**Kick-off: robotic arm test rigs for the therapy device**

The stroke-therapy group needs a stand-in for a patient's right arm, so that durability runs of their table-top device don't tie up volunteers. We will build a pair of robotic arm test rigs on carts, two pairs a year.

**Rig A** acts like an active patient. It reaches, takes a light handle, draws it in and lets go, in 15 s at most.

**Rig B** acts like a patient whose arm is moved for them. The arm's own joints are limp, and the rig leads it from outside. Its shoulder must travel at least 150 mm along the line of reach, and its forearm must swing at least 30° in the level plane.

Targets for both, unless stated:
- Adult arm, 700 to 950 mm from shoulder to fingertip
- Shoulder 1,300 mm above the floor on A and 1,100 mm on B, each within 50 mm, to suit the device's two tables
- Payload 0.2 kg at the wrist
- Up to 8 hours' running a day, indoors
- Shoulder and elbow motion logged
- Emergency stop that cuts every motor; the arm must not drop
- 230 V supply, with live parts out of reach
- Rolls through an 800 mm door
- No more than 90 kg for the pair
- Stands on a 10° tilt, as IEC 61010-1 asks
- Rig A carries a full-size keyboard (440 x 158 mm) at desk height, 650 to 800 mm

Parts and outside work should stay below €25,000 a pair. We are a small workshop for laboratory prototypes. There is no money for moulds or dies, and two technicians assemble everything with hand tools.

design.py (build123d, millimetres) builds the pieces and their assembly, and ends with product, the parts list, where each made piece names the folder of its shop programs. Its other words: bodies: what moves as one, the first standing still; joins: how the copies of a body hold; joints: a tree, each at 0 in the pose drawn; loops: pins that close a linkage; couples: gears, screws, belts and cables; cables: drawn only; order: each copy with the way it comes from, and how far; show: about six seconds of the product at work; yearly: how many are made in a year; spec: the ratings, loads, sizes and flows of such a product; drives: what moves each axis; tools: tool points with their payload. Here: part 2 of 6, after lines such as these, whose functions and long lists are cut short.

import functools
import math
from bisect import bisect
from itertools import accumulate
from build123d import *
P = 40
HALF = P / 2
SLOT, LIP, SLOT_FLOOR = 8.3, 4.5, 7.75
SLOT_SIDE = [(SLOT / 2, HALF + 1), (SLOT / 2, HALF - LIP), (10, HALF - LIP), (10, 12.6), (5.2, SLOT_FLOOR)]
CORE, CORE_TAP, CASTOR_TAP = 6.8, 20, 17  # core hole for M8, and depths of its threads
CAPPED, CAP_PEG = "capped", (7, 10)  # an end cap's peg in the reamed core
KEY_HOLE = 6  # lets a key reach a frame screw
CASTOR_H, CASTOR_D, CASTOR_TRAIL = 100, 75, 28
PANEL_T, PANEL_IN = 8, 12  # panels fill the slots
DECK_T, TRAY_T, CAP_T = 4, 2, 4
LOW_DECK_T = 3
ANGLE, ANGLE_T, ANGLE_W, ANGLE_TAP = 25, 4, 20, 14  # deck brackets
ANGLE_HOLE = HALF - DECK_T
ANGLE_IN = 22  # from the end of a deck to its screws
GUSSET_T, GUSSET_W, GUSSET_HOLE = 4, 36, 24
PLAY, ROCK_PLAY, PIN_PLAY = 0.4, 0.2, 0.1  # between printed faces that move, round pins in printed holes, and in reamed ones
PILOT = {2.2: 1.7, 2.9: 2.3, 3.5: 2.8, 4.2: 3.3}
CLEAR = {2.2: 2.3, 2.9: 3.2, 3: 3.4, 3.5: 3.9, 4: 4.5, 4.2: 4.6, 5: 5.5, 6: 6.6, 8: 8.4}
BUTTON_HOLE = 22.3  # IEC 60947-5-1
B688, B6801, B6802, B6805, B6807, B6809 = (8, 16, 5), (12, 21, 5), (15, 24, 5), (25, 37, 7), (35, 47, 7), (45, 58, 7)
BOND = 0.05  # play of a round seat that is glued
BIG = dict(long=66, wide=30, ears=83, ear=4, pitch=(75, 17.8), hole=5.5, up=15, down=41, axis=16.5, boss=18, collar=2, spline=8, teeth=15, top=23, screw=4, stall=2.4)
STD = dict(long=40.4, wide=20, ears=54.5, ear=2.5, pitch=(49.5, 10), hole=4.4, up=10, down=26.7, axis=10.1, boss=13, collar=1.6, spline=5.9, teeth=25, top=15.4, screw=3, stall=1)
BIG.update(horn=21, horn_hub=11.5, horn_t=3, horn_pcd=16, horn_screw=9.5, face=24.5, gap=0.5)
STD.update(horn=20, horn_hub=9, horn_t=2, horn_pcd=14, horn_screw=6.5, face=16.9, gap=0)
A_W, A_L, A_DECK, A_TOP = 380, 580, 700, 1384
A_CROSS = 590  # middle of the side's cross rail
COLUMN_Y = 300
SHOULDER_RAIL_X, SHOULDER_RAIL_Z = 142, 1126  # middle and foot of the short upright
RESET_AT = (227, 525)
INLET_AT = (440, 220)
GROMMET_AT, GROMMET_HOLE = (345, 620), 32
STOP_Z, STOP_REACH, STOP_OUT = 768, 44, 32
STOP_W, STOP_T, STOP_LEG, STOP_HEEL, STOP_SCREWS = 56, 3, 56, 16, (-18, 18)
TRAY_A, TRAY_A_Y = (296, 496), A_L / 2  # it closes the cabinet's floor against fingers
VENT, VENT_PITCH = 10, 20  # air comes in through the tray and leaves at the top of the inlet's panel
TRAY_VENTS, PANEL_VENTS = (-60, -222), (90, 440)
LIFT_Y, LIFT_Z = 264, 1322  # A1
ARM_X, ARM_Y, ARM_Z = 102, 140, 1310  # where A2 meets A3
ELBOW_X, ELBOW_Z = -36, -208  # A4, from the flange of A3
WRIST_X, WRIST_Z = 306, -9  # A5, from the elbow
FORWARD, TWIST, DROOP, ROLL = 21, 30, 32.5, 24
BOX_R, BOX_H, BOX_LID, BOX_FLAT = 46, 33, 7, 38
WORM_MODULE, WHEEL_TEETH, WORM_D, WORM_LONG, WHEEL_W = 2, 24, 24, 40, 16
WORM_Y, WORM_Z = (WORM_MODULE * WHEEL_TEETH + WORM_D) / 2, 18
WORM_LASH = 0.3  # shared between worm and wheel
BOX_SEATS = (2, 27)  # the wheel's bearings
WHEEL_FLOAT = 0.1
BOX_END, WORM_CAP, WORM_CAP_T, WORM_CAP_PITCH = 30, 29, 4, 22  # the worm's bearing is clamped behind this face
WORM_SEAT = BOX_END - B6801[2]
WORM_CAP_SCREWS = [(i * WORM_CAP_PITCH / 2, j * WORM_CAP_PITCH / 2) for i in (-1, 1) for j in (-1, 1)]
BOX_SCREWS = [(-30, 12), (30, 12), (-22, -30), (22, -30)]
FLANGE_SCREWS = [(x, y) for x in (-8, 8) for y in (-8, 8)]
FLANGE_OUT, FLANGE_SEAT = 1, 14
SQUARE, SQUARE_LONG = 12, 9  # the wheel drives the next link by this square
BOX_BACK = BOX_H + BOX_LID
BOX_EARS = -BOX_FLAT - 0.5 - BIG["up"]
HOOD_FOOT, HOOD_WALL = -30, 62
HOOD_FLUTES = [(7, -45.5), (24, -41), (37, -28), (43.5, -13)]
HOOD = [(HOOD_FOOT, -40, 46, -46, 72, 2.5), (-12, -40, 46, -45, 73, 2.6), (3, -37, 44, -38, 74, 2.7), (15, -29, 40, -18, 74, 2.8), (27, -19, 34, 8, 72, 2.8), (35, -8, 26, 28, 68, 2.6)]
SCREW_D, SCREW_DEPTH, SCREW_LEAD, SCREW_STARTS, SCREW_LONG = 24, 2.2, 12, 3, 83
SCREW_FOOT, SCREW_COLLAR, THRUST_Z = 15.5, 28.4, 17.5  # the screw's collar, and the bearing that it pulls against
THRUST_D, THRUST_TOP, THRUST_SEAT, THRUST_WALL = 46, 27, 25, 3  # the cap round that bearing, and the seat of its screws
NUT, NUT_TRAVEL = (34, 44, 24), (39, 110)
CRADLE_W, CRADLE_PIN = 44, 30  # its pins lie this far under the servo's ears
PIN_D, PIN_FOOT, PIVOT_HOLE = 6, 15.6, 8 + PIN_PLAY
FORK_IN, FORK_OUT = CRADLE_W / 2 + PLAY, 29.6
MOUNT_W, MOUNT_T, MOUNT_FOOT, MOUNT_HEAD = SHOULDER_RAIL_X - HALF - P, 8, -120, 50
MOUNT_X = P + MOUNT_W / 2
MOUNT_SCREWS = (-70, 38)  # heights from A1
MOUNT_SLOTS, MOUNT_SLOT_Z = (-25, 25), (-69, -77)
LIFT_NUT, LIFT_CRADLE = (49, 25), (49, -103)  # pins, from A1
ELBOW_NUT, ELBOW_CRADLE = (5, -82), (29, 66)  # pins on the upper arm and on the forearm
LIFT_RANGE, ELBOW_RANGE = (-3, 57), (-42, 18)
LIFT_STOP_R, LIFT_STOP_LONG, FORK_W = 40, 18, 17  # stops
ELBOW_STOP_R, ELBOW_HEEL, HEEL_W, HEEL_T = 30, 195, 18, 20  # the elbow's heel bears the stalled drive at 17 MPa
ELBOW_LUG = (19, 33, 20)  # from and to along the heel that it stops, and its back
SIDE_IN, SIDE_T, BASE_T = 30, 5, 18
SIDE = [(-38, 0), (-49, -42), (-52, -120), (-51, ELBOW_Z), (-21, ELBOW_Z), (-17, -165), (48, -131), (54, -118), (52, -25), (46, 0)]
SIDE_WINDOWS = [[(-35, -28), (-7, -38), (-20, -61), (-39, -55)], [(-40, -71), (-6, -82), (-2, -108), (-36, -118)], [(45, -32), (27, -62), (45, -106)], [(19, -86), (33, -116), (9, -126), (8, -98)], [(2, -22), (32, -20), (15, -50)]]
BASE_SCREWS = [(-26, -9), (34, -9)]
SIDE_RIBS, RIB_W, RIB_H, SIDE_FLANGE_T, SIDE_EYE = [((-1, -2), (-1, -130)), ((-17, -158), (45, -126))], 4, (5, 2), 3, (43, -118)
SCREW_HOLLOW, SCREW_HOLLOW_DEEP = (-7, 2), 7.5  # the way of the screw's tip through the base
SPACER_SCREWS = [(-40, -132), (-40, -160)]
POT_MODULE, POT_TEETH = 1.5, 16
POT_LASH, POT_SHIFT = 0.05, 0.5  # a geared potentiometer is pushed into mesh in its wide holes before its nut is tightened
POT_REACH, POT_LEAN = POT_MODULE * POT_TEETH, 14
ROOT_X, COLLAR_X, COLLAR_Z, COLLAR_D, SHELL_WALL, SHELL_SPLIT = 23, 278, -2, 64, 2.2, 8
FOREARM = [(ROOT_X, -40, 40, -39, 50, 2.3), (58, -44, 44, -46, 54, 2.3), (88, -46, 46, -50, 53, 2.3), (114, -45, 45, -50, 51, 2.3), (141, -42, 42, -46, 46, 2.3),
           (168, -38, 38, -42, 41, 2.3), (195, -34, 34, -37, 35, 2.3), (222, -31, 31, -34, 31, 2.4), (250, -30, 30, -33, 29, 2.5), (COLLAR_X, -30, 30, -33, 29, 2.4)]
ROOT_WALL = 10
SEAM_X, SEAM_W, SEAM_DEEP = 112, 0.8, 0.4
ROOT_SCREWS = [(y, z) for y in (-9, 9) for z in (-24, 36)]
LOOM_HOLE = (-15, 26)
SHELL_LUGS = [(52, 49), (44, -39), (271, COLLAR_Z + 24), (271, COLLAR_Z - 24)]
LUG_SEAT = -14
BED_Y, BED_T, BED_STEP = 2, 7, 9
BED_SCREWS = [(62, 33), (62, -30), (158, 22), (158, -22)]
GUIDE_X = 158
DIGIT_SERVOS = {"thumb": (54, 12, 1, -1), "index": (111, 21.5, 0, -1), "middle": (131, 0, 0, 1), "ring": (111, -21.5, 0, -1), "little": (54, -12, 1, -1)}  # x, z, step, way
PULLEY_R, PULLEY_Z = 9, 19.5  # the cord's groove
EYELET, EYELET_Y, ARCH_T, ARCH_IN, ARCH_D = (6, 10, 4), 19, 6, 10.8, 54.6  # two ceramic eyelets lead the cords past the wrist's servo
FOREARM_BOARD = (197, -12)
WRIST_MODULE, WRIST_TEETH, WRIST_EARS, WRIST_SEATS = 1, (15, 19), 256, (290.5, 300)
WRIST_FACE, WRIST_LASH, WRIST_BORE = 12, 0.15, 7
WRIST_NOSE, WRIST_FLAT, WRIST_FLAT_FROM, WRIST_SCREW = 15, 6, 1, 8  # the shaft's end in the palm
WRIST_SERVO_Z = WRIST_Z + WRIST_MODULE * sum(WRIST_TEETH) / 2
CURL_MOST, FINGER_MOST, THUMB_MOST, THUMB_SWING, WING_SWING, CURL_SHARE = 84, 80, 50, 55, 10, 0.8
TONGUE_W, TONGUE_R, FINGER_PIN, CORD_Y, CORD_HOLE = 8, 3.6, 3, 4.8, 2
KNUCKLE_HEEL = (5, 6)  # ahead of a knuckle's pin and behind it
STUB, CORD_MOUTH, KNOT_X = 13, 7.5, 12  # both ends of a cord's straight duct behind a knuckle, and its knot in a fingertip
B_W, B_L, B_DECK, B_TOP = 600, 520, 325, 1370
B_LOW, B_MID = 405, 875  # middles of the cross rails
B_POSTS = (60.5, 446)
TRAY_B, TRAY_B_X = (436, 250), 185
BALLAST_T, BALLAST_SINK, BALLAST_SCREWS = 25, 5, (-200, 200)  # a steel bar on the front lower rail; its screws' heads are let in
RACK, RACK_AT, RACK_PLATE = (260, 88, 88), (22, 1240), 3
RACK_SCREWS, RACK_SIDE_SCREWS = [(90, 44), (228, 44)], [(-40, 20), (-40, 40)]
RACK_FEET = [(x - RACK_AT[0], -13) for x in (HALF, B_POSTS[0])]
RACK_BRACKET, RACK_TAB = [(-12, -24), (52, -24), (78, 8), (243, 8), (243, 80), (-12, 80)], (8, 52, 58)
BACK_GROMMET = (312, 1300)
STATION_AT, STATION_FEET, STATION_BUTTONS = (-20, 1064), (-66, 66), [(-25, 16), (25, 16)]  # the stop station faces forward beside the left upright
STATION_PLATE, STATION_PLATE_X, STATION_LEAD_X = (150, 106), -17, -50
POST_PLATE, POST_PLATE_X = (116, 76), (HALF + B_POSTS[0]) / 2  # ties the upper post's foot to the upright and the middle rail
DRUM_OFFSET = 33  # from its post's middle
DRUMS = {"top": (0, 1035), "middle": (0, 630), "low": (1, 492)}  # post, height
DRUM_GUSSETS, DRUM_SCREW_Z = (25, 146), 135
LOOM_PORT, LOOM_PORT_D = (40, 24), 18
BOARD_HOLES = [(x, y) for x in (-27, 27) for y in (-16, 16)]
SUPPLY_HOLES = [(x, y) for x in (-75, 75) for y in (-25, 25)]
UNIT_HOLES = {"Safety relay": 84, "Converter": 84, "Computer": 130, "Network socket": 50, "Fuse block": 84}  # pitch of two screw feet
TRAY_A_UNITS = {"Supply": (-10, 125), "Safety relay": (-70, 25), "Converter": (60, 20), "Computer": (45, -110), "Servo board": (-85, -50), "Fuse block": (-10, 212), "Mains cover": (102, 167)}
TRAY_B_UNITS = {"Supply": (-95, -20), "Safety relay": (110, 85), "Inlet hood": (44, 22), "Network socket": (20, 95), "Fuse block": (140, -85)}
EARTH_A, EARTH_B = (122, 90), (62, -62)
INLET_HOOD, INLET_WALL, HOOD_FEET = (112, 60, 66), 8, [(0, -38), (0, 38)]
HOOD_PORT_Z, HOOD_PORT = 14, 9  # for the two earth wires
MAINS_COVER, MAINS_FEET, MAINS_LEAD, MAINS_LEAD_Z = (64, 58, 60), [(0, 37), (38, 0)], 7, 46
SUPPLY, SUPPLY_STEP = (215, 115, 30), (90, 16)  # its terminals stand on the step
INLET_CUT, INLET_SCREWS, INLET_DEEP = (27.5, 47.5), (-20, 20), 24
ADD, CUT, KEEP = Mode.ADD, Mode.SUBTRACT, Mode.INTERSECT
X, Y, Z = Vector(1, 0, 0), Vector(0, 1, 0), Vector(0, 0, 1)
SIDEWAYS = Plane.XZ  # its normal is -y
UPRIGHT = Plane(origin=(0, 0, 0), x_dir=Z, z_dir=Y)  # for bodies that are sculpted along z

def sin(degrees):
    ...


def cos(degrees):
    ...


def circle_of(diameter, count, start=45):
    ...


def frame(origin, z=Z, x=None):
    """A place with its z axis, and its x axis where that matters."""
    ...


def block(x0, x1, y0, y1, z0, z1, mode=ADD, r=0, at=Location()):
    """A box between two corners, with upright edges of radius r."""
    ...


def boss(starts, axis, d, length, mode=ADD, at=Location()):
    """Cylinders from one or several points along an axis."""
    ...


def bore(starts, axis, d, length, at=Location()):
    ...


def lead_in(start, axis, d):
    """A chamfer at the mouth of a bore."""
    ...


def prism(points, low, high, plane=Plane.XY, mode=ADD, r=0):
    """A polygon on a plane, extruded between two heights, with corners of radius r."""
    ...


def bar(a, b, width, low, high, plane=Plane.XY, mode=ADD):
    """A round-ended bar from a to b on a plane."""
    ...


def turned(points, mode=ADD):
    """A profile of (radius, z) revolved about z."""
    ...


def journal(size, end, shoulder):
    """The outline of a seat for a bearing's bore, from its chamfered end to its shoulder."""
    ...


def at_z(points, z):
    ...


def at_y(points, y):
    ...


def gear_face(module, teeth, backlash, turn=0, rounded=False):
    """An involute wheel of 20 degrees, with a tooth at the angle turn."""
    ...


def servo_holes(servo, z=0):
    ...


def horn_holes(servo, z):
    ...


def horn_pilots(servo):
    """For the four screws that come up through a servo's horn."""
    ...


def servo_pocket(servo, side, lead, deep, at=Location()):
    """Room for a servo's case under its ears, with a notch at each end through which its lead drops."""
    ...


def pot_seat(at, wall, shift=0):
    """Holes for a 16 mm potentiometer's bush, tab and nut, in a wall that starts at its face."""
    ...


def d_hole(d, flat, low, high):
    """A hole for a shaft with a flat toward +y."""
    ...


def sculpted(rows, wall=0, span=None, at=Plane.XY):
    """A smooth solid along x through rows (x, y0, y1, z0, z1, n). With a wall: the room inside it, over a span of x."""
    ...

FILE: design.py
# ======== Carts

@functools.cache
def profile_face(kind):
    """square: four slots; closed: none toward +y; round: a quarter circle about (-20, -20) with two slots."""
    slots = {"square": (0, 90, 180, 270), "closed": (90, 180, 270), "round": (90, 180)}[kind]
    with BuildSketch(mode=Mode.PRIVATE) as face:
        if kind == "round":
            Rectangle(P, P)
            with Locations((-HALF, -HALF)):
                Circle(P, mode=KEEP)
            fillet(face.vertices(), 1)
            with Locations((12, -7), (-7, 12)):
                Circle(3, mode=CUT)
        else:
            RectangleRounded(P, P, 4)
        with Locations(*[(x, y) for x in (-15, 15) for y in (-15, 15)][:1 if kind == "round" else 4]):
            RectangleRounded(6, 6, 2, mode=CUT)
        for turn in slots:
            Polygon(*SLOT_SIDE[::-1], *[(-x, y) for x, y in SLOT_SIDE], align=None, rotation=turn, mode=CUT)
        Circle(CORE / 2, mode=CUT)
    return face.sketch.face()


A_POST, B_POST = A_DECK - P - CASTOR_H, B_DECK - P - CASTOR_H
BOTH, FOOT_KEYS = (CORE_TAP, CORE_TAP), [("x", HALF, KEY_HOLE), ("y", HALF, KEY_HOLE)]
PROFILES = {  # section, length, depth of the M8 thread in each end unless it is capped, cross holes (along, height, diameter)
    "Corner post": ("round", A_POST, (CASTOR_TAP, CORE_TAP), FOOT_KEYS),
    "Front post": ("round", A_POST, (CASTOR_TAP, CORE_TAP), [*FOOT_KEYS, ("y", A_CROSS - CASTOR_H, KEY_HOLE)]),
    "Rear post": ("round", A_POST, (CASTOR_TAP, CORE_TAP), [*FOOT_KEYS, ("x", A_CROSS - CASTOR_H, KEY_HOLE)]),
    "Long sill": ("closed", A_L - 2 * P, BOTH, [("x", A_L / 2 - P, KEY_HOLE)]),
    "Short sill": ("closed", A_W - 2 * P, BOTH, []),
    "Side rail": ("square", A_W - 2 * P, BOTH, []),
    "Mullion": ("square", A_POST - P, BOTH, []),
    "Long round rail": ("round", A_L - 2 * P, BOTH, []),
    "Short round rail": ("round", A_W - 2 * P, BOTH, []),
    "Column rail": ("square", A_L - 2 * P, BOTH, [("x", COLUMN_Y - P, KEY_HOLE)]),
    "Column": ("square", A_TOP - A_DECK, (CORE_TAP, CAPPED), [("x", SHOULDER_RAIL_Z - HALF - A_DECK, KEY_HOLE), *[("x", LIFT_Z + z - A_DECK, 4.5) for z in MOUNT_SCREWS]]),
    "Shoulder beam": ("square", SHOULDER_RAIL_X - HALF, (CORE_TAP, CAPPED), [("x", SHOULDER_RAIL_X - P, KEY_HOLE)]),
    "Shoulder rail": ("square", A_TOP - SHOULDER_RAIL_Z, (CORE_TAP, CAPPED), [("x", LIFT_Z + z - SHOULDER_RAIL_Z, 4.5) for z in MOUNT_SCREWS]),
    "Short post": ("round", B_POST, (CASTOR_TAP, CORE_TAP), FOOT_KEYS),
    "Upright": ("square", B_TOP - P - CASTOR_H, (CASTOR_TAP, CORE_TAP), [*FOOT_KEYS, ("y", B_POST + HALF, KEY_HOLE), *[("x", z - CASTOR_H, KEY_HOLE) for z in (B_DECK - HALF, B_LOW, B_MID)]]),
    "Cross rail": ("square", B_W - 2 * P, BOTH, []),
    "Post rail": ("square", B_W - 2 * P, (CASTOR_TAP, CORE_TAP), [("x", x - P, KEY_HOLE) for x in B_POSTS]),
    "Side sill": ("closed", B_L - 2 * P, BOTH, []),
    "Front deck rail": ("round", B_W - 2 * P, BOTH, []),
    "Side deck rail": ("round", B_L - 2 * P, BOTH, []),
    "Drum post": ("square", B_MID - B_LOW - P, BOTH, []),
    "Upper post": ("square", B_TOP - B_MID - P - HALF, (0, CORE_TAP), []),
    "Top rail": ("square", B_W, (CAPPED, CAPPED), [("x", x, KEY_HOLE) for x in (HALF, B_POSTS[0], B_W - HALF)]),
}


def profile(name):
    kind, length, taps, holes = PROFILES[name]
    with BuildPart() as rail:
        extrude(profile_face(kind), length, dir=Z)
        for depth, z, way in zip(taps, (0, length), (Z, -Z)):
            if depth:
                bore((0, 0, z), way, *(CAP_PEG if depth == CAPPED else (8, depth)))
        for along, z, d in holes:
            axis = X if along == "x" else Y
            bore(tuple(Z * z - axis * HALF), axis, d, P)
    return rail.part


def panel(wide, high, holes=(), inlet=None, notches=()):
    """Fills an opening of that size, whose corner is the origin, and stands in the slots round it."""
    with BuildPart() as sheet:
        with BuildSketch():
            with Locations((wide / 2, high / 2)):
                Rectangle(wide + 2 * PANEL_IN, high - 1)
            with Locations((wide / 2, SLOT_FLOOR - HALF)):
                Rectangle(wide - 1, high + 2 * PANEL_IN, align=(Align.CENTER, Align.MIN))
            for x, y, d in holes:
                with Locations((x, y)):
                    Circle(d / 2, mode=CUT)
            for y, deep in notches:
                with Locations((0, y)):
                    Rectangle(2 * deep, GUSSET_W + 4, mode=CUT)
            if inlet:
                with Locations(inlet):
                    RectangleRounded(*INLET_CUT, 2, mode=CUT)  # IEC C14 inlet
        extrude(amount=PANEL_T)
        if inlet:
            bore([(inlet[0] + x, inlet[1], 0) for x in INLET_SCREWS], Z, PILOT[2.9], PANEL_T)
    return sheet.part


BAY, SILL_TOP = (A_L - 3 * P) / 2, CASTOR_H + P
BAY_Y = A_L / 2 + HALF


def make_wall_panel():
    return panel(BAY, A_POST - P)


def vents(x, y):
    return [(x + i * VENT_PITCH, y + j * VENT_PITCH, VENT) for i in range(7) for j in range(3)]


def make_inlet_panel():
    return panel(BAY, A_POST - P, [(GROMMET_AT[0] - BAY_Y, GROMMET_AT[1] - SILL_TOP, GROMMET_HOLE), *vents(*PANEL_VENTS)], (INLET_AT[0] - BAY_Y, INLET_AT[1] - SILL_TOP))


def make_end_panel():
    return panel(A_W - 2 * P, A_POST - P)


def make_reset_panel():
    return panel(A_W - 2 * P, A_CROSS - HALF - SILL_TOP, [(RESET_AT[0] - P, RESET_AT[1] - SILL_TOP, BUTTON_HOLE)])


def make_back_panel():
    """Its notches lie behind the top drum, and its hole beside the controller."""
    x, z = B_POSTS[0] + HALF, B_MID + HALF
    drum = DRUMS["top"][1] - z
    holes = [(BACK_GROMMET[0] - x, BACK_GROMMET[1] - z, GROMMET_HOLE)]
    return panel(B_W - P - x, B_TOP - P - z, holes, notches=[(drum + DRUM_GUSSETS[0], DRUM_OFFSET - HALF + LOOM_PORT[0] + LOOM_PORT_D), (drum + DRUM_GUSSETS[1], P + 2)])


def plate(long, wide, thick, holes, r=2):
    with BuildPart() as sheet:
        with BuildSketch():
            RectangleRounded(long, wide, r)
            for x, y, d in holes:
                with Locations((x, y)):
                    Circle(d / 2, mode=CUT)
        extrude(amount=thick)
    return sheet.part


def bracket_holes(span, wide):
    """Over four brackets on two rails that lie span apart."""
    return [(i * (span / 2 - ANGLE_TAP), j * (wide / 2 - ANGLE_IN), CLEAR[4]) for i in (-1, 1) for j in (-1, 1)]


def make_cabinet_deck():
    return plate(A_W - 2 * P - 1, A_L - 2 * P - 1, DECK_T, bracket_holes(A_W - 2 * P, A_L - 2 * P))


def make_low_deck():
    return plate(B_W - 2 * P - 1, B_L - 2 * P - 1, LOW_DECK_T, bracket_holes(B_W - 2 * P, B_L - 2 * P))


SIDE_PLATE_H = A_DECK - P - A_CROSS - HALF


def make_side_plate():
    return plate(A_W - 2 * P - 1, SIDE_PLATE_H - 1, DECK_T, [(side * (A_W / 2 - P - ANGLE_IN), ANGLE_TAP - SIDE_PLATE_H / 2, CLEAR[4]) for side in (-1, 1)])


def unit_holes(name):
    if name in UNIT_HOLES:
        return [(side * UNIT_HOLES[name] / 2, 0) for side in (-1, 1)]
    return {"Supply": SUPPLY_HOLES, "Servo board": BOARD_HOLES, "Inlet hood": HOOD_FEET, "Mains cover": MAINS_FEET}[name]


def tray(size, units, earth, *more):
    holes = [(x + u, y + v, CLEAR[3 if name == "Servo board" else 4]) for name, (x, y) in units.items() for u, v in unit_holes(name)]
    return plate(*size, TRAY_T, [*holes, *more, (*earth, CLEAR[4]), *bracket_holes(size[0] + 4, size[1])], 5)


def make_cabinet_tray():
    return tray(TRAY_A, TRAY_A_UNITS, EARTH_A, *vents(*TRAY_VENTS))


def make_low_tray():
    return tray(TRAY_B, TRAY_B_UNITS, EARTH_B)


POST_PLATE_HOLES = [(k * P, x - POST_PLATE_X) for x in (B_POSTS[0], HALF) for k in (-1, 0, 1)]
STATION_PLATE_HOLES = [(k * P, HALF - STATION_PLATE_X) for k in (-1, 1)]


def make_post_plate():
    """Lies on the back of rig B's frame, x upward."""
    return plate(*POST_PLATE, GUSSET_T, [(x, y, CLEAR[6]) for x, y in POST_PLATE_HOLES], 5)


def make_station_plate():
    """Lies on the back of the left upright, x upward."""
    feet = [(x, STATION_AT[0] - STATION_PLATE_X, CLEAR[4]) for x in STATION_FEET]
    return plate(*STATION_PLATE, GUSSET_T, [*feet, (0, STATION_LEAD_X - STATION_PLATE_X, 16), *[(x, y, CLEAR[6]) for x, y in STATION_PLATE_HOLES]], 5)


def make_ballast():
    """Lies on rig B's front lower rail, and keeps the rig from tipping backwards."""
    half = B_W / 2 - P - 0.5
    with BuildPart() as ballast:
        block(-half, half, -HALF, HALF, 0, BALLAST_T)
        chamfer(ballast.edges().filter_by(Axis.X), 1)
        bore([(x, 0, 0) for x in BALLAST_SCREWS], Z, CLEAR[6], BALLAST_T)
        bore([(x, 0, BALLAST_T - BALLAST_SINK) for x in BALLAST_SCREWS], Z, 11, BALLAST_SINK)
    return ballast.part


def make_deck_bracket():
    """The leg along x carries the sheet, the leg along y lies on the rail."""
    with BuildPart() as bracket:
        prism([(0, 0), (ANGLE, 0), (ANGLE, ANGLE_T), (ANGLE_T, ANGLE_T), (ANGLE_T, ANGLE), (0, ANGLE)], -ANGLE_W / 2, ANGLE_W / 2)
        bore((ANGLE_TAP, 0, 0), Y, 4, ANGLE_T)
        bore((0, ANGLE_HOLE, 0), X, CLEAR[6], ANGLE_T)
    return bracket.part


def bent_leg(x, thick, reach, y0, y1):
    """A leg bent up from a sheet on z = 0, with its outer face at x and an inner radius of one thickness."""
    with BuildSketch(SIDEWAYS.offset(-y1), mode=Mode.PRIVATE) as bend:
        with Locations((x - 2 * thick, 2 * thick)):
            Circle(2 * thick)
            Circle(thick, mode=CUT)
            Rectangle(2 * thick, 2 * thick, align=(Align.MIN, Align.MAX), mode=KEEP)
        with Locations((x, 2 * thick)):
            Rectangle(thick, reach - 2 * thick, align=(Align.MAX, Align.MIN))
    extrude(bend.sketch, y1 - y0, dir=-Y)


def make_stop_bracket():
    """Lies on the column with its two screws on x = 0."""
    with BuildPart() as bracket:
        block(-STOP_HEEL, STOP_REACH - 2 * STOP_T, -STOP_W / 2, STOP_W / 2, 0, STOP_T)
        bent_leg(STOP_REACH, STOP_T, STOP_LEG, -STOP_W / 2, STOP_W / 2)
        bore([(0, y, 0) for y in STOP_SCREWS], Z, CLEAR[6], STOP_T)
        bore((STOP_REACH, 0, STOP_OUT), -X, BUTTON_HOLE, STOP_T)
    return bracket.part


def make_rack_bracket():
    """Lies on the frame, y upward, with a tab round the rack's end."""
    outer = RACK[0] + RACK_PLATE
    with BuildPart() as bracket:
        prism(RACK_BRACKET, 0, RACK_PLATE)
        block(RACK_BRACKET[3][0], outer - 2 * RACK_PLATE, *RACK_TAB[:2], 0, RACK_PLATE)
        bent_leg(outer, RACK_PLATE, RACK_TAB[2], *RACK_TAB[:2])
        bore(at_z(RACK_FEET, 0), Z, CLEAR[6], RACK_PLATE)
        bore(at_z(RACK_SCREWS, 0), Z, CLEAR[4], RACK_PLATE)
        bore([(outer, z, RACK_PLATE - y) for y, z in RACK_SIDE_SCREWS], -X, CLEAR[4], RACK_PLATE)
    return bracket.part


def make_inlet_hood():
    """Holds rig B's mains inlet, and covers its tabs, the mains cores and the supply's mains terminals."""
    long, side, high = INLET_HOOD[0] / 2, INLET_HOOD[1] / 2, INLET_HOOD[2]
    x, y = (a - b for a, b in zip(TRAY_B_UNITS["Supply"], TRAY_B_UNITS["Inlet hood"]))
    with BuildPart() as hood:
        block(-long, long, -side, side, 0, high, r=4)
        bar(*HOOD_FEET, 14, 0, 3)
        block(3 - long, long - INLET_WALL, 3 - side, side - 3, 0, high - 3, CUT)
        block(x, x + SUPPLY[0] / 2 + 0.5, y, y + SUPPLY[1] / 2 + 0.5, 0, SUPPLY[2] + 0.5, CUT)
        block(x + SUPPLY_STEP[0] + 0.5, 0, -side, 3 - side, SUPPLY_STEP[1] + 2.5, high)  # parts the mains terminals from the output
        block(long - INLET_WALL, long, -INLET_CUT[0] / 2, INLET_CUT[0] / 2, (high - INLET_CUT[1]) / 2, (high + INLET_CUT[1]) / 2, CUT)
        bore([(long, across, high / 2) for across in INLET_SCREWS], -X, PILOT[2.9], INLET_WALL)
        bore((EARTH_B[0] - TRAY_B_UNITS["Inlet hood"][0], -side, HOOD_PORT_Z), Y, HOOD_PORT, 3)
        bore(at_z(HOOD_FEET, 0), Z, CLEAR[4], 3)
    return hood.part


def make_mains_cover():
    """Covers the mains terminals of rig A's supply and the cores that reach them."""
    long, side, high = MAINS_COVER[0] / 2, MAINS_COVER[1] / 2, MAINS_COVER[2]
    x, y = (a - b for a, b in zip(TRAY_A_UNITS["Supply"], TRAY_A_UNITS["Mains cover"]))
    with BuildPart() as cover:
        block(-long, long, -side, side, 0, high, r=4)
        for foot in MAINS_FEET:
            bar((0, 0), foot, 14, 0, 3)
        block(3 - long, long - 3, 3 - side, side - 3, 0, high - 3, CUT)
        block(x, x + SUPPLY[0] / 2 + 0.5, y, y + SUPPLY[1] / 2 + 0.5, 0, SUPPLY[2] + 0.5, CUT)
        block(x + SUPPLY_STEP[0] + 0.5, 0, -side, 3 - side, SUPPLY_STEP[1] + 2.5, high)  # parts the mains terminals from the output
        bore((-long, 0, MAINS_LEAD_Z), X, MAINS_LEAD, 3)
        bore((EARTH_A[0] - TRAY_A_UNITS["Mains cover"][0], -side, HOOD_PORT_Z), Y, HOOD_PORT, 3)
        bore(at_z(MAINS_FEET, 0), Z, CLEAR[4], 3)
    return cover.part


# ======== Rig A: worm gearbox of the forward lift and the twist

BOX_SERVO = frame((BOX_EARS, WORM_Y, WORM_Z), X, Y)
BOX_POT = frame((0, 0, BOX_BACK), -Z, X)
BOX_THRUST = frame((BOX_END, WORM_Y, WORM_Z), X, Y)
WORM_LEAD = math.pi * WORM_MODULE
WORM_ROOM = WORM_D + 2 * WORM_MODULE + 1.2


def gearbox_outline(low, high):
    boss((0, 0, low), Z, 2 * BOX_R, high - low)
    block(-BOX_FLAT - 6, BOX_END, 0, WORM_Y + 17.5, low, high, r=5)
    block(-60, -BOX_FLAT, -60, 60, low, high, CUT)


def drive_square(play=0):
    return circle_of((SQUARE + play) / cos(45), 4, 0)


def worm_room():
    bore((-BOX_FLAT, WORM_Y, WORM_Z), X, WORM_ROOM, BOX_FLAT + WORM_LONG / 2 + 1)


def make_worm_housing():
    ears, end = BOX_EARS + BIG["ear"], WORM_LONG / 2 + 1
    near, far = WORM_Y + BIG["axis"] + 0.5, WORM_Y + BIG["axis"] - BIG["long"] - 0.5
    with BuildPart() as housing:
        gearbox_outline(0, BOX_H)
        chamfer(housing.edges().group_by(Axis.Z)[0], 2)
        block(ears, -26, near, near + 8.5, 3, BOX_H)  # posts for the servo's ears
        block(-BOX_FLAT, -26, near - 2, near, 3, BOX_H)
        block(ears, -30, far - 8.5, far, 3, BOX_H)
        seat, floor = B6807[1] / 2, BOX_SEATS[0] + B6807[2]
        turned([(0, 0), (21.5, 0), (21.5, BOX_SEATS[0]), (seat, BOX_SEATS[0]), (seat, floor - 0.5), (seat + 0.5, floor), (27, floor), (27, BOX_H - 0.6), (27.6, BOX_H), (0, BOX_H)], CUT)
        worm_room()
        block(-BOX_FLAT, end, WORM_Y - 12, WORM_Y + 12, WORM_Z, BOX_H, CUT)
        block(BOX_END, BOX_R, WORM_Y - WORM_CAP / 2 - PLAY, BOX_R, 0, BOX_H, CUT)
        bore((WORM_SEAT, WORM_Y, WORM_Z), X, B6801[1], B6801[2])
        lead_in(BOX_THRUST.position, -X, B6801[1])
        bore(at_z(WORM_CAP_SCREWS, 0), -Z, PILOT[2.9], 10, BOX_THRUST)
        bore((end, WORM_Y, WORM_Z), X, 18.5, 20)
        bore(at_z(BOX_SCREWS, BOX_H), -Z, PILOT[3.5], 14)
        bore(servo_holes(BIG, BIG["ear"]), Z, PILOT[4.2], 13.5, BOX_SERVO)
    return housing.part


def make_worm_lid():
    with BuildPart() as lid:
        gearbox_outline(BOX_H, BOX_BACK)
        turned([(0, BOX_SEATS[1]), (26.3, BOX_SEATS[1]), (26.9, BOX_SEATS[1] + 0.6), (26.9, BOX_H), (0, BOX_H)])
        worm_room()
        bore((0, 0, BOX_SEATS[1]), Z, B6807[1], B6807[2] + WHEEL_FLOAT)
        lead_in((0, 0, BOX_SEATS[1]), Z, B6807[1])
        bore((0, 0, BOX_SEATS[1]), Z, 43, B6807[2] + 1)
        pot_seat(BOX_POT, BOX_LID)
        bore(at_z(BOX_SCREWS, BOX_H), Z, CLEAR[3.5], BOX_LID)
    return lid.part


def make_worm_cap():
    """Clamps the outer ring of the worm's bearing, which takes the thrust both ways."""
    return plate(WORM_CAP, WORM_CAP, WORM_CAP_T, [(0, 0, 18.5), *[(x, y, CLEAR[2.9]) for x, y in WORM_CAP_SCREWS]], 3)


WORM_SHOULDER = WORM_SEAT - BOX_EARS
WORM_END = WORM_SHOULDER + B6801[2] - 0.2  # short of the inner ring's face, so that the washer clamps the ring
WORM_JOURNAL = journal(B6801, WORM_END, WORM_SHOULDER)


def make_worm():
    """One right-hand start; it stands in its servo's coordinates, with a gap toward the wheel in its middle."""
    root, tip, middle = WORM_D / 2 - 1.25 * WORM_MODULE, WORM_D / 2 + WORM_MODULE, -BOX_EARS
    foot, start = BIG["face"], middle - WORM_LONG / 2
    half = lambda r: (WORM_LEAD / 4 - WORM_LASH / 4 - (r - WORM_D / 2) * sin(20) / cos(20)) * 360 / WORM_LEAD
    spot = lambda r, a: Vector(r * cos(a - 180 * WORM_LONG / WORM_LEAD), r * sin(a - 180 * WORM_LONG / WORM_LEAD), start)
    radii = [root + (tip - root) * k / 8 for k in range(9)]
    across = Wire([*[Edge.make_spline([spot(r, side * half(r)) for r in radii]) for side in (-1, 1)],
                   Edge.make_three_point_arc(spot(tip, -half(tip)), spot(tip, 0), spot(tip, half(tip))),
                   Edge.make_three_point_arc(spot(root, half(root)), spot(root, 180), spot(root, -half(root)))])
    with BuildPart() as worm:
        add(twisted(across, WORM_LONG, WORM_LEAD, 10))
        turned([(0, foot), (WORM_D / 2, foot), (WORM_D / 2, start - 0.8), (8.5, start - 0.8), (8.5, middle), (7.4, middle), (7.4, WORM_SHOULDER), *WORM_JOURNAL[::-1], (0, WORM_END)])
        horn_pilots(BIG)
        bore((0, 0, WORM_END), -Z, CLEAR[4.2], 20)
        bore((0, 0, WORM_END), -Z, PILOT[4.2], WORM_END - foot)
    return worm.part


def twisted(outline, length, lead, parts):
    """A level outline screwed up along z, right-handed, in several short lengths."""
    step = length / parts
    one = Solid.extrude_linear_with_rotation(Face(outline), (0, 0, outline.vertices()[0].Z), (0, 0, step), 360 * step / lead)
    places = [Pos(0, 0, k * step) * Rot(0, 0, 360 * k * step / lead) for k in range(parts)]
    bottom, *flanks, top = one.faces().sort_by(Axis.Z)
    return Solid(Shell(Face.sew_faces([bottom, *[face.moved(place) for place in places for face in flanks], top.moved(places[-1])])[0])).fix()


WHEEL_JOURNALS = journal(B6807, -FLANGE_OUT, BOX_SEATS[0] + B6807[2]), journal(B6807, BOX_SEATS[1] + B6807[2], BOX_SEATS[1])


def make_worm_wheel():
    low, high = WORM_Z - WHEEL_W / 2, WORM_Z + WHEEL_W / 2
    lean = math.degrees(WHEEL_W / WORM_D / WHEEL_TEETH)  # the teeth follow the worm's lead angle
    r, top = B6807[0] / 2, BOX_SEATS[1] + B6807[2]
    with BuildPart() as wheel:
        add(Solid.make_loft([gear_face(WORM_MODULE, WHEEL_TEETH, WORM_LASH / 2, 90 + turn, rounded=True).outer_wire().moved(Pos(0, 0, z)) for z, turn in ((low, -lean), (high, lean))], True))
        turned([(0, -FLANGE_OUT), *WHEEL_JOURNALS[0], (r + 1.8, low - 1), (r + 1.8, high + 1), *WHEEL_JOURNALS[1][::-1], (0, top)])
        bore(at_z(FLANGE_SCREWS, -FLANGE_OUT), Z, CLEAR[3.5], 20)
        bore(at_z(FLANGE_SCREWS, FLANGE_SEAT), Z, 7.4, 25)
        prism(drive_square(0.3), -FLANGE_OUT, SQUARE_LONG + 2, mode=CUT)
        bore((0, 0, top), -Z, 9, 4.5)
        d_hole(6.1, 1.55, 10, top)
    return wheel.part


# ======== Rig A: screw drive of the sideways lift and the elbow

def thread_outline(z, grow=0):
    """Across the round thread at height z; a crest points along x at z = 0."""
    radius = lambda a: SCREW_D / 2 + grow - SCREW_DEPTH / 2 * (1 - cos(SCREW_STARTS * a))
    spot = lambda a: Vector(radius(a) * cos(a + 360 * z / SCREW_LEAD), radius(a) * sin(a + 360 * z / SCREW_LEAD), z)
    lobe = 360 / SCREW_STARTS
    return Wire([Edge.make_spline([spot(lobe * (k + i / 10)) for i in range(11)]) for k in range(SCREW_STARTS)])


def make_lead_screw():
    """It stands in its servo's coordinates, with the horn inside its journal."""
    seat, room, collar = (B6805[0] - BOND) / 2, BIG["horn"] / 2 + 0.15, SCREW_COLLAR / 2
    with BuildPart() as screw:
        add(twisted(thread_outline(THRUST_TOP), SCREW_LONG, SCREW_LEAD, 11))
        turned([(0, BIG["face"]), (room, BIG["face"]), (room, SCREW_FOOT), (collar, SCREW_FOOT), (collar, THRUST_Z), (seat, THRUST_Z), (seat, THRUST_TOP - 1), (seat - 0.3, THRUST_TOP), (0, THRUST_TOP)])
        horn_pilots(BIG)
    return screw.part


def make_thrust_cap():
    """Stands over the servo on its ears, and leads the screw's pull from the bearing into the cradle."""
    near, far, side, foot = BIG["axis"] + PLAY, BIG["axis"] - BIG["long"] - PLAY, BIG["wide"] / 2 + PLAY, BIG["ear"]
    ends, seat, lip = (far - 8.6, near + 8.6), (B6805[1] + BOND) / 2, THRUST_Z + B6805[2]
    with BuildPart() as cap:
        block(*ends, -side - THRUST_WALL, side + THRUST_WALL, foot, SCREW_FOOT + THRUST_WALL, r=4)
        boss((0, 0, foot), Z, THRUST_D, THRUST_TOP - foot)
        boss(servo_holes(BIG, foot), Z, 8.6, THRUST_SEAT - foot)
        block(far, near, -side, side, foot, SCREW_FOOT, CUT)
        turned([(0, foot), (seat + 0.5, foot), (seat + 0.5, THRUST_Z - 0.5), (seat, THRUST_Z), (seat, lip), (seat - 1.5, lip), (seat - 1.5, THRUST_TOP), (0, THRUST_TOP)], CUT)
        bore(servo_holes(BIG), Z, CLEAR[4.2], THRUST_TOP)
        bore(servo_holes(BIG, THRUST_SEAT), Z, 8.2, THRUST_TOP - THRUST_SEAT)
    return cap.part


def make_nut_block():
    long, wide, high = NUT
    with BuildPart() as nut:
        block(-long / 2, long / 2, -wide / 2, wide / 2, -high / 2, high / 2, r=3)
        for side in (-1, 1):
            bore((0, side * (PIN_FOOT - PLAY), 0), Y * side, PIN_D + ROCK_PLAY, 10)
        add(twisted(thread_outline(-high / 2 - 3, 0.35), high + 6, SCREW_LEAD, 4), mode=CUT)
    return nut.part


def make_servo_cradle():
    near, far, side = BIG["axis"], BIG["axis"] - BIG["long"], BIG["wide"] / 2 + 0.25
    with BuildPart() as cradle:
        block(far - 9, near + 9, -CRADLE_W / 2, CRADLE_W / 2, -13, 0, r=4)
        prism([(far, -13), (near, -13), (7.5, -CRADLE_PIN - 2), (-6, -CRADLE_PIN - 4), (far, -30)], -CRADLE_W / 2, CRADLE_W / 2, SIDEWAYS)
        boss((0, -CRADLE_W / 2, -CRADLE_PIN), Y, 16, CRADLE_W)
        servo_pocket(BIG, side, 5, 50)
        bore((0, -CRADLE_W / 2, -CRADLE_PIN), Y, PIN_D + ROCK_PLAY, CRADLE_W)
        bore(servo_holes(BIG), -Z, PILOT[4.2], 13)
    return cradle.part


def make_pot_gear():
    """It stands in its potentiometer's coordinates."""
    with BuildPart() as gear:
        extrude(gear_face(POT_MODULE, POT_TEETH, POT_LASH).moved(Pos(0, 0, 13.5)), 6.5, dir=Z)
        d_hole(6.1, 1.55, 13, 20)
    return gear.part


# ======== Rig A: shoulder

LIFT_POT = frame((-SIDE_IN - SIDE_T, 0, -POT_REACH), X, Y)  # from the middle of A1


def stop_pin(radius, lever, width, side):
    """Where a pin stands that a lever of this width meets at this angle."""
    angle = lever + side * math.degrees(math.asin((width + PIN_D + 0.2) / 2 / radius))
    return radius * cos(angle), radius * sin(angle)


LIFT_STOPS = [stop_pin(LIFT_STOP_R, math.degrees(math.atan2(*LIFT_NUT[::-1])) - end, FORK_W, side) for end, side in zip(LIFT_RANGE, (1, -1))]


def make_shoulder_mount():
    """Two cheeks and a front wall between the two uprights; the origin is the middle of A1."""
    out, slot = MOUNT_W / 2, COLUMN_Y - LIFT_Y
    inside = out - MOUNT_T
    with BuildPart() as mount:
        prism([(8, MOUNT_FOOT), (62, MOUNT_FOOT), (62, MOUNT_HEAD), (22, MOUNT_HEAD), (20, 18), (0, 10), (-10, 0), (-10, -36), (8, -58)], -out, out, Plane.YZ, r=4)
        boss((-out, 0, 0), X, 23, MOUNT_W)
        block(-inside, inside, -20, 70, -62, 60, CUT)
        block(-inside, inside, 14, 70, MOUNT_FOOT, 0, CUT)
        for x in MOUNT_SLOTS:
            bar(*[(x, z) for z in MOUNT_SLOT_Z], 4, -14, -8, SIDEWAYS, CUT)
        boss((-inside, 0, -POT_REACH), X, 19, inside - SIDE_IN)
        bore((0, 0, 0), -Z, 17 + POT_SHIFT, 10, LIFT_POT)
        block(-7.5, 7.5, -19, 0, -10, 0, CUT, at=LIFT_POT)
        block(-2.5, 2.5, -32, 0, -10, -1.5, CUT, at=LIFT_POT)  # groove for its lead
        pot_seat(LIFT_POT, SIDE_T, POT_SHIFT)
        for side in (-1, 1):
            block(side * out, side * (out + 4), slot - 4, slot + 4, MOUNT_FOOT, MOUNT_HEAD)  # tongue in the profile's slot
            boss((side * FORK_IN, *LIFT_CRADLE), X * side, 18, inside - FORK_IN)
            boss([(side * SIDE_IN, slot, z) for z in MOUNT_SCREWS], X * side, 10, inside - SIDE_IN)
            bore([(side * SIDE_IN, slot, z) for z in MOUNT_SCREWS], X * side, PILOT[4.2], out + 4 - SIDE_IN)
        bore((-out, *LIFT_CRADLE), X, PIN_D, MOUNT_W)
        boss([(SIDE_IN, y, z) for y, z in LIFT_STOPS], X, 2 * PIN_D, inside - SIDE_IN)
        bore([(SIDE_IN, y, z) for y, z in LIFT_STOPS], X, PIN_D, out - SIDE_IN)
        bore((-out, 0, 0), X, PIVOT_HOLE, MOUNT_W)
    return mount.part


LIFT_BOX = frame((ARM_X - MOUNT_X, ARM_Y + HOOD_WALL + FLANGE_OUT - LIFT_Y, ARM_Z - LIFT_Z), Y, X)  # from the middle of A1


def lever_hub(plane, tip):
    """A hub across the plane with a toothed ring for the potentiometer, and a fork out to two pins."""
    at = Location(plane)
    boss((0, 0, -FORK_OUT), Z, 19, 2 * FORK_OUT, at=at)
    extrude(gear_face(POT_MODULE, POT_TEETH, POT_LASH).moved(at * Pos(0, 0, -FORK_IN)), 7.5, dir=plane.z_dir)
    for low in (-FORK_OUT, FORK_IN):
        bar((0, 0), tip, FORK_W, low, low + FORK_OUT - FORK_IN, plane)
    bore((*tip, -FORK_OUT), Z, PIN_D, 2 * FORK_OUT, at)

def make_clavicle():
    """Carries the forward lift's gearbox on A1, which is its origin."""
    back, inside = LIFT_BOX.position.Y + BOX_BACK + 6, MOUNT_W / 2 - MOUNT_T - PLAY
    with BuildPart() as clavicle:
        prism([(-50, -22), (-28, -37), (28, -37), (37, -6), (37, 19), (-37, 19), (-50, -2)], BOX_BACK, BOX_BACK + 6, Plane(LIFT_BOX), r=5)
        lever_hub(Plane.YZ, LIFT_NUT)
        boss((-inside, 0, 0), X, 16, 2 * inside)
        block(-FORK_OUT, -FORK_IN, back, 0, -7, 8)
        block(-14, FORK_OUT, back, 0, -7, 8)
        block(-9.5, 9.5, -9.5, 21, BOX_BACK, BOX_BACK + 9.2, CUT, r=3, at=LIFT_BOX)  # room for the potentiometer
        bore(at_z(BOX_SCREWS, BOX_BACK), Z, CLEAR[3.5], 6, LIFT_BOX)
        bore(at_z(BOX_SCREWS, BOX_BACK + 3), Z, 7.4, 3, LIFT_BOX)
        bore((-inside, 0, 0), X, PIVOT_HOLE, 2 * inside)
    return clavicle.part


def make_shoulder_hood():
    """Joins the forward lift's flange to the lid of the twist; the origin is where their axes meet."""
    with BuildPart(mode=Mode.PRIVATE) as room:
        add(sculpted(HOOD, 3, (HOOD_FOOT + 6, 29), UPRIGHT))
        block(-60, 60, HOOD_WALL - 12, 90, -40, 40, CUT)
        boss(at_z(BOX_SCREWS, HOOD_FOOT), Z, 13, 70, CUT)
        boss(at_z(HOOD_FLUTES, HOOD_FOOT), Z, 10, 70, CUT)
    with BuildPart() as hood:
        add(sculpted(HOOD, at=UPRIGHT))
        block(-60, 60, HOOD_WALL, 90, -40, 40, CUT)
        add(room.part.solids().sort_by(SortBy.VOLUME)[-1], mode=CUT)
        prism(drive_square(), -HOOD_WALL - SQUARE_LONG, -HOOD_WALL, SIDEWAYS, r=1)
        bore(at_y(FLANGE_SCREWS, HOOD_WALL), -Y, PILOT[3.5], 13)
        block(-13, 13, -13, 24, HOOD_FOOT, HOOD_FOOT + 7, CUT, r=6)  # room for the potentiometer
        bore(at_z(BOX_SCREWS, HOOD_FOOT), Z, CLEAR[3.5], 4)
        bore(at_z(BOX_SCREWS, HOOD_FOOT + 3), Z, 8, 70)
        bore(at_z(HOOD_FLUTES, HOOD_FOOT + 5), Z, 5, 50)
        bore((-20, 30, -14), -X, 8, 30)  # way out for the potentiometer's lead
    return hood.part


# ======== Rig A: upper arm; the origin is the flange of the twist

ELBOW_POT = frame((ELBOW_X - POT_REACH * sin(POT_LEAN), -SIDE_IN - SIDE_T, ELBOW_Z + POT_REACH * cos(POT_LEAN)), Y, Z)


def make_arm_base():
    with BuildPart() as base:
        block(SIDE[0][0], SIDE[-1][0], -SIDE_IN, SIDE_IN, -BASE_T, 0, r=3)
        prism(drive_square(), 0, SQUARE_LONG, r=1)
        bore(at_z(FLANGE_SCREWS, 0), -Z, PILOT[3.5], BASE_T)
        bar(*[(x, 0) for x in SCREW_HOLLOW], SCREW_D + 4, -BASE_T, SCREW_HOLLOW_DEEP - BASE_T, mode=CUT)  # hollow for the screw at full bend
        for side in (-1, 1):
            bore(at_y(BASE_SCREWS, side * SIDE_IN), Y * -side, PILOT[4.2], 13)
    return base.part


def arm_side(side):
    """side -1 is the outer one, which carries the potentiometer."""
    low = -SIDE_IN - SIDE_T if side > 0 else SIDE_IN
    with BuildPart() as cheek:
        prism(SIDE, low, low + SIDE_T, SIDEWAYS)
        boss((ELBOW_X, side * SIDE_IN, ELBOW_Z), Y * side, 30, SIDE_T)
        for window in SIDE_WINDOWS:
            prism(window, low, low + SIDE_T, SIDEWAYS, CUT, 2)
        bore(at_y([SIDE_EYE], side * SIDE_IN), Y * side, 4, SIDE_T)
        for ends, high in zip(SIDE_RIBS, RIB_H):
            bar(*ends, RIB_W, *sorted((-side * SIDE_IN, -side * (SIDE_IN + SIDE_T + high))), SIDEWAYS)
        with BuildSketch():  # a round flange under the twist's housing
            Circle(BOX_R - 1)
            with Locations((0, side * (SIDE_IN + BOX_R))):
                Rectangle(2 * BOX_R, 2 * BOX_R, mode=KEEP)
        extrude(amount=-SIDE_FLANGE_T)
        boss(at_y([ELBOW_NUT], side * FORK_IN), Y * side, 16, SIDE_IN + SIDE_T - FORK_IN)
        bore(at_y([ELBOW_NUT], side * FORK_IN), Y * side, PIN_D, 20)
        bore(at_y(BASE_SCREWS + SPACER_SCREWS, side * SIDE_IN), Y * side, CLEAR[4.2], SIDE_T)
        bore((ELBOW_X, side * SIDE_IN, ELBOW_Z), Y * side, PIVOT_HOLE, SIDE_T)
        if side < 0:
            pot_seat(ELBOW_POT, SIDE_T, POT_SHIFT)
        else:
            heel = frame((ELBOW_X, SIDE_IN, ELBOW_Z), -Y, X) * Rot(0, 0, ELBOW_HEEL - DROOP + ELBOW_RANGE[0])
            block(*ELBOW_LUG[:2], -ELBOW_LUG[2], -HEEL_W / 2 - 0.1, 0, SIDE_IN - FORK_IN, r=1, at=heel)  # stops the elbow as it straightens
    return cheek.part


def make_outer_side():
    return arm_side(-1)


def make_inner_side():
    return arm_side(1)


def make_arm_spacer():
    with BuildPart() as spacer:
        bar(*SPACER_SCREWS, 14, -SIDE_IN, SIDE_IN, SIDEWAYS)
        bore(at_y(SPACER_SCREWS, -SIDE_IN), Y, PILOT[4.2], 2 * SIDE_IN)
        bore((SPACER_SCREWS[0][0] - 7, 0, (SPACER_SCREWS[0][1] + SPACER_SCREWS[1][1]) / 2), X, 14, 14)  # leads pass here
    return spacer.part


# ======== Rig A: forearm; the origin is the elbow

def make_elbow_lever():
    with BuildPart() as lever:
        prism([(-18, -31), (18, -31), (FORK_OUT, -10), (FORK_OUT, 43), (-FORK_OUT, 43), (-FORK_OUT, -10)], ROOT_X - 6, ROOT_X, Plane.YZ)
        lever_hub(Plane(origin=(0, 0, 0), x_dir=X, z_dir=Y), (ELBOW_CRADLE[0], -ELBOW_CRADLE[1]))
        block(0, ROOT_X, -14, FORK_IN, -8, 8)
        for low in (-FORK_OUT, FORK_IN):
            prism([(0, -8), (ROOT_X, -8), (ROOT_X, 43), (16, 43)], low, low + FORK_OUT - FORK_IN, SIDEWAYS)
        block(-3, ELBOW_STOP_R, -HEEL_W / 2, HEEL_W / 2, 0, HEEL_T, r=1, at=frame((0, FORK_OUT, 0), -Y, X) * Rot(0, 0, ELBOW_HEEL))
        block(ROOT_X, 50, -40, 40, -40, 50, CUT)
        bore([(ROOT_X, y, z) for y, z in ROOT_SCREWS], -X, CLEAR[4.2], 6)
        bore((ROOT_X, *LOOM_HOLE), -X, 12, 6)
        bore((0, -FORK_OUT, 0), Y, PIVOT_HOLE, 2 * FORK_OUT)
    return lever.part


FOREARM_BOARD_AT = frame((FOREARM_BOARD[0], FOREARM_BOARD[1], COLLAR_Z), Y, X)


@functools.cache
def forearm_wall():
    """Shell and cover before they are parted."""
    board = [(FOREARM_BOARD[0] + x, COLLAR_Z + z) for x, z in BOARD_HOLES]
    with BuildPart(mode=Mode.PRIVATE) as room:
        add(sculpted(FOREARM, SHELL_WALL, (ROOT_X + ROOT_WALL, COLLAR_X + 1)))
        bore(at_y(BED_SCREWS, BED_Y - BED_T), -Y, 9, 50)
        bore(at_y(board, FOREARM_BOARD[1]), -Y, 7, 50)
        for x, z in SHELL_LUGS[2:]:
            block(x - 5, COLLAR_X + 2, -40, 40, z - math.copysign(4, z), 2 * z, CUT)  # solid round the wrist's screws
    with BuildPart(mode=Mode.PRIVATE) as seam:
        block(SEAM_X, SEAM_X + SEAM_W, -70, 70, -70, 70)
        add(sculpted(FOREARM, SEAM_DEEP), mode=CUT)
    with BuildPart(mode=Mode.PRIVATE) as wall:
        add(sculpted(FOREARM))
        add(seam.part, mode=CUT)
        add(room.part.solids().sort_by(SortBy.VOLUME)[-1], mode=CUT)
        boss(at_y(SHELL_LUGS[:2], LUG_SEAT - 3), Y, 10, 37)
        block(WRIST_EARS, COLLAR_X, -10.1, 10.1, COLLAR_Z - 29.2, COLLAR_Z + 29.2, CUT)  # the collar's posts lie between the lugs
        bore(at_y(SHELL_LUGS, LUG_SEAT), -Y, 6.2, 20)
        bore(at_y(SHELL_LUGS, LUG_SEAT), Y, CLEAR[2.9], SHELL_SPLIT - LUG_SEAT)
        bore(at_y(SHELL_LUGS, SHELL_SPLIT), Y, PILOT[2.9], 20)
        bore(at_y(BED_SCREWS, BED_Y - BED_T), -Y, PILOT[2.9], 11)
        bore(at_y(board, FOREARM_BOARD[1]), -Y, PILOT[2.9], 9)
        bore([(ROOT_X, y, z) for y, z in ROOT_SCREWS], X, PILOT[4.2], ROOT_WALL)
        bore((ROOT_X, *LOOM_HOLE), X, 12, ROOT_WALL)
        block(ROOT_X, ELBOW_CRADLE[0] + 14, -16, 16, ELBOW_CRADLE[1] - 23, 60, CUT)  # the elbow's servo rocks here
    return wall.part


def make_forearm_shell():
    with BuildPart() as shell:
        add(forearm_wall())
        block(ROOT_X + ROOT_WALL + 0.5, 300, SHELL_SPLIT, 60, -70, 70, CUT)
    return shell.part


def make_forearm_cover():
    with BuildPart() as cover:
        add(forearm_wall())
        block(ROOT_X + ROOT_WALL + 0.8, 300, SHELL_SPLIT, 60, -70, 70, KEEP)
    return cover.part


def digit_servo(digit):
    x, z, step, way = DIGIT_SERVOS[digit]
    return frame((x, BED_Y + step * BED_STEP, z), Y, X * way)


def cord_eye(digit, side):
    """Where one of a digit's two cords passes the guide: y and z."""
    _, z, step, _ = DIGIT_SERVOS[digit]
    return BED_Y + step * BED_STEP + PULLEY_Z, (z + side * (PULLEY_R + 0.4)) * (0.88 if abs(z + side * PULLEY_R) > 20 else 1)


def make_servo_bed():
    with BuildPart() as bed:
        prism([(35, -25), (58, -36), (140, -36), (164, -28), (164, 28), (140, 36), (58, 39), (35, 25)], -BED_Y, BED_T - BED_Y, SIDEWAYS, r=3)
        block(35, 92.5, BED_Y, BED_Y + BED_STEP, -24.5, 24.5)
        for digit in DIGIT_SERVOS:
            servo_pocket(STD, 11, 3, 30, digit_servo(digit))
            bore(servo_holes(STD), -Z, PILOT[2.9], 20, digit_servo(digit))
        bore(at_y(BED_SCREWS, BED_Y), -Y, CLEAR[2.9], BED_T)
    return bed.part


def make_cord_guide():
    with BuildPart() as guide:
        prism([(BED_Y, -30), (24, -30), (33, -21), (33, 21), (24, 30), (BED_Y, 30)], GUIDE_X - 7.5, GUIDE_X - 3.5, Plane.YZ)
        block(GUIDE_X - 4, GUIDE_X + 5, BED_Y, BED_Y + 2, -27, 27)
        bore([(GUIDE_X, *cord_eye(digit, side)) for digit in DIGIT_SERVOS for side in (-1, 1)], -X, CORD_HOLE, 8)
        bore(at_y(BED_SCREWS[2:], BED_Y), Y, CLEAR[2.9], 2)
    return guide.part


def make_cord_pulley():
    """It stands in its servo's coordinates."""
    with BuildPart() as pulley:
        rim, low, high = PULLEY_R + 2, STD["face"], 2 * PULLEY_Z - STD["face"]
        turned([(0, low), (rim, low), (rim, low + 1), (PULLEY_R, PULLEY_Z - 0.6), (PULLEY_R, PULLEY_Z + 0.6), (rim, high - 1), (rim, high), (0, high)])
        horn_pilots(STD)
        bore((0, 0, low), Z, 2 * STD["screw"], high - low)
        for side in (-1, 1):  # the cords pass in from the groove, and are tied here
            bore((0, side * 6.5, low), Z, CORD_HOLE, high - low)
            bore((0, side * 6.5, PULLEY_Z), Y * side, 1.6, rim)
    return pulley.part


WRIST_SERVO = frame((WRIST_EARS, 0, WRIST_SERVO_Z), X, Z)
ARCH_X = WRIST_EARS + STD["ear"]
EYELET_X = ARCH_X + ARCH_T - EYELET[2]


def make_wrist_collar():
    with BuildPart() as collar:
        boss((COLLAR_X, 0, COLLAR_Z), X, COLLAR_D, WRIST_X - 1 - COLLAR_X)
        fillet(collar.edges().sort_by(Axis.X)[-1], 3)
        bore((COLLAR_X, 0, COLLAR_Z), X, 40, WRIST_SEATS[0] - COLLAR_X)
        boss((ARCH_X, 0, COLLAR_Z), X, ARCH_D, ARCH_T)  # an arch over the servo carries the first eyelet
        block(ARCH_X, ARCH_X + ARCH_T, -ARCH_D, 0, -ARCH_D, ARCH_D, CUT)
        block(ARCH_X, ARCH_X + ARCH_T, 0, ARCH_IN, COLLAR_Z - 20.6, COLLAR_Z + 20.6, CUT)
        bore((ARCH_X, 0, WRIST_Z), X, B6802[1] + 1, ARCH_T)  # lets the boring head pass
        bore((ARCH_X, EYELET_Y, WRIST_Z), X, EYELET[1] - 2, ARCH_T)
        bore((EYELET_X, EYELET_Y, WRIST_Z), X, EYELET[1] + ROCK_PLAY, EYELET[2])
        for side in (-1, 1):
            block(WRIST_EARS + STD["ear"], COLLAR_X, -10, 10, COLLAR_Z + side * 20.6, COLLAR_Z + side * 27.4)
            bar((side * 24, COLLAR_Z - 8), (side * 24, COLLAR_Z + 8), 5, COLLAR_X, WRIST_X - 5, Plane.YZ, CUT)
        bore((COLLAR_X, 0, WRIST_Z), X, 21.5, 30)
        bore([(x, 0, WRIST_Z) for x in WRIST_SEATS], X, B6802[1], B6802[2])
        lead_in((WRIST_SEATS[0], 0, WRIST_Z), X, B6802[1])
        lead_in((WRIST_X - 1, 0, WRIST_Z), -X, B6802[1])
        bore(servo_holes(STD, STD["ear"]), Z, PILOT[2.9], 8.5, WRIST_SERVO)
        bore(at_y(SHELL_LUGS[2:], -10), Y, CLEAR[2.9], 20)
    return collar.part


def make_wrist_pinion():
    """It stands in its servo's coordinates."""
    teeth = COLLAR_X - WRIST_EARS
    with BuildPart() as pinion:
        extrude(gear_face(WRIST_MODULE, WRIST_TEETH[0], WRIST_LASH, rounded=True).moved(Pos(0, 0, teeth)), WRIST_FACE, dir=Z)
        boss((0, 0, STD["face"]), Z, 12, teeth - STD["face"])
        boss((0, 0, STD["face"]), Z, STD["horn"] - 1, teeth - STD["face"] - PLAY)
        bore(horn_holes(STD, STD["face"]), Z, PILOT[2.2], teeth - STD["face"] - PLAY)
        bore((0, 0, STD["face"]), Z, 2 * STD["screw"], 20)
    return pinion.part


WRIST_FOOT = COLLAR_X - WRIST_X
WRIST_SHAFT = [(6.9, WRIST_NOSE), (7.5, WRIST_NOSE - 0.6), (7.5, WRIST_SEATS[0] - WRIST_X), (8.2, WRIST_SEATS[0] - WRIST_X), (8.2, WRIST_FOOT + WRIST_FACE)]


def make_wrist_gear():
    """Gear and hollow shaft in one, of metal since the whole hand hangs on it; z runs from the wrist toward the hand."""
    with BuildPart() as gear:
        extrude(gear_face(WRIST_MODULE, WRIST_TEETH[1], WRIST_LASH).moved(Pos(0, 0, WRIST_FOOT)), WRIST_FACE, dir=Z)
        turned([(0, WRIST_NOSE), *WRIST_SHAFT, (0, WRIST_FOOT + WRIST_FACE)])
        bore((0, 0, WRIST_FOOT), Z, WRIST_BORE, WRIST_NOSE - WRIST_FOOT)
        bore((0, 0, WRIST_FOOT), Z, EYELET[1] + BOND, EYELET[2])
        lead_in((0, 0, WRIST_FOOT), Z, EYELET[1] + BOND)
        lead_in((0, 0, WRIST_NOSE), -Z, WRIST_BORE)
        for side in (-1, 1):
            block(side * WRIST_FLAT, side * 8, -8, 8, WRIST_FLAT_FROM, WRIST_NOSE, CUT)
        bore((0, 0, WRIST_SCREW), Y, 3, 8)
    return gear.part


# ======== Hands; x runs along a digit, z along its pins, and it curls toward +y

def knuckle(at, thick, wide, cords=True, hole=FINGER_PIN + PIN_PLAY):
    """Clears the way of the next segment's fork, and leaves the tongue that it turns on."""
    r, plane = thick / 2 + PLAY, Plane(at)
    back = (-r * sin(CURL_MOST), r * cos(CURL_MOST))
    bore((0, 0, -wide / 2 - PLAY), Z, 2 * r, wide + 2 * PLAY, at)
    prism([(-4, -16), (16, -16), (16, 18), (back[0] + 17 * cos(CURL_MOST), back[1] + 17 * sin(CURL_MOST)), (back[0] - 0.1, back[1] - 0.3), (-4, 0)], -wide / 2 - PLAY, wide / 2 + PLAY, plane, CUT)
    ahead, behind = KNUCKLE_HEEL
    prism([(-3, 0), (-3, -3), (0, -behind), (ahead, -behind), (ahead, 0)], -TONGUE_W / 2, TONGUE_W / 2, plane)  # this heel stops the digit when it is straight
    if cords:
        block(-ahead, ahead, -behind, 0, -CORD_HOLE / 2, CORD_HOLE / 2, CUT, at=at)  # the opening cord runs through it
    bar((-r, 0), (0, 0), 2 * TONGUE_R, -TONGUE_W / 2, TONGUE_W / 2, plane)
    bore((0, 0, -TONGUE_W / 2), Z, hole, TONGUE_W, at)
    if cords:
        bore([(0, y, 0) for y in (-CORD_Y, CORD_Y)], -X, CORD_HOLE, STUB + 1, at)


def finger_loft(stations, at=Location()):
    """Rounded sections (x, thickness, width) joined along x."""
    with BuildSketch(mode=Mode.PRIVATE):
        faces = [RectangleRounded(thick, wide, 0.4 * min(thick, wide), mode=Mode.PRIVATE).face().moved(at * frame((x, 0, 0), X, Y)) for x, thick, wide in stations]
    loft(faces)
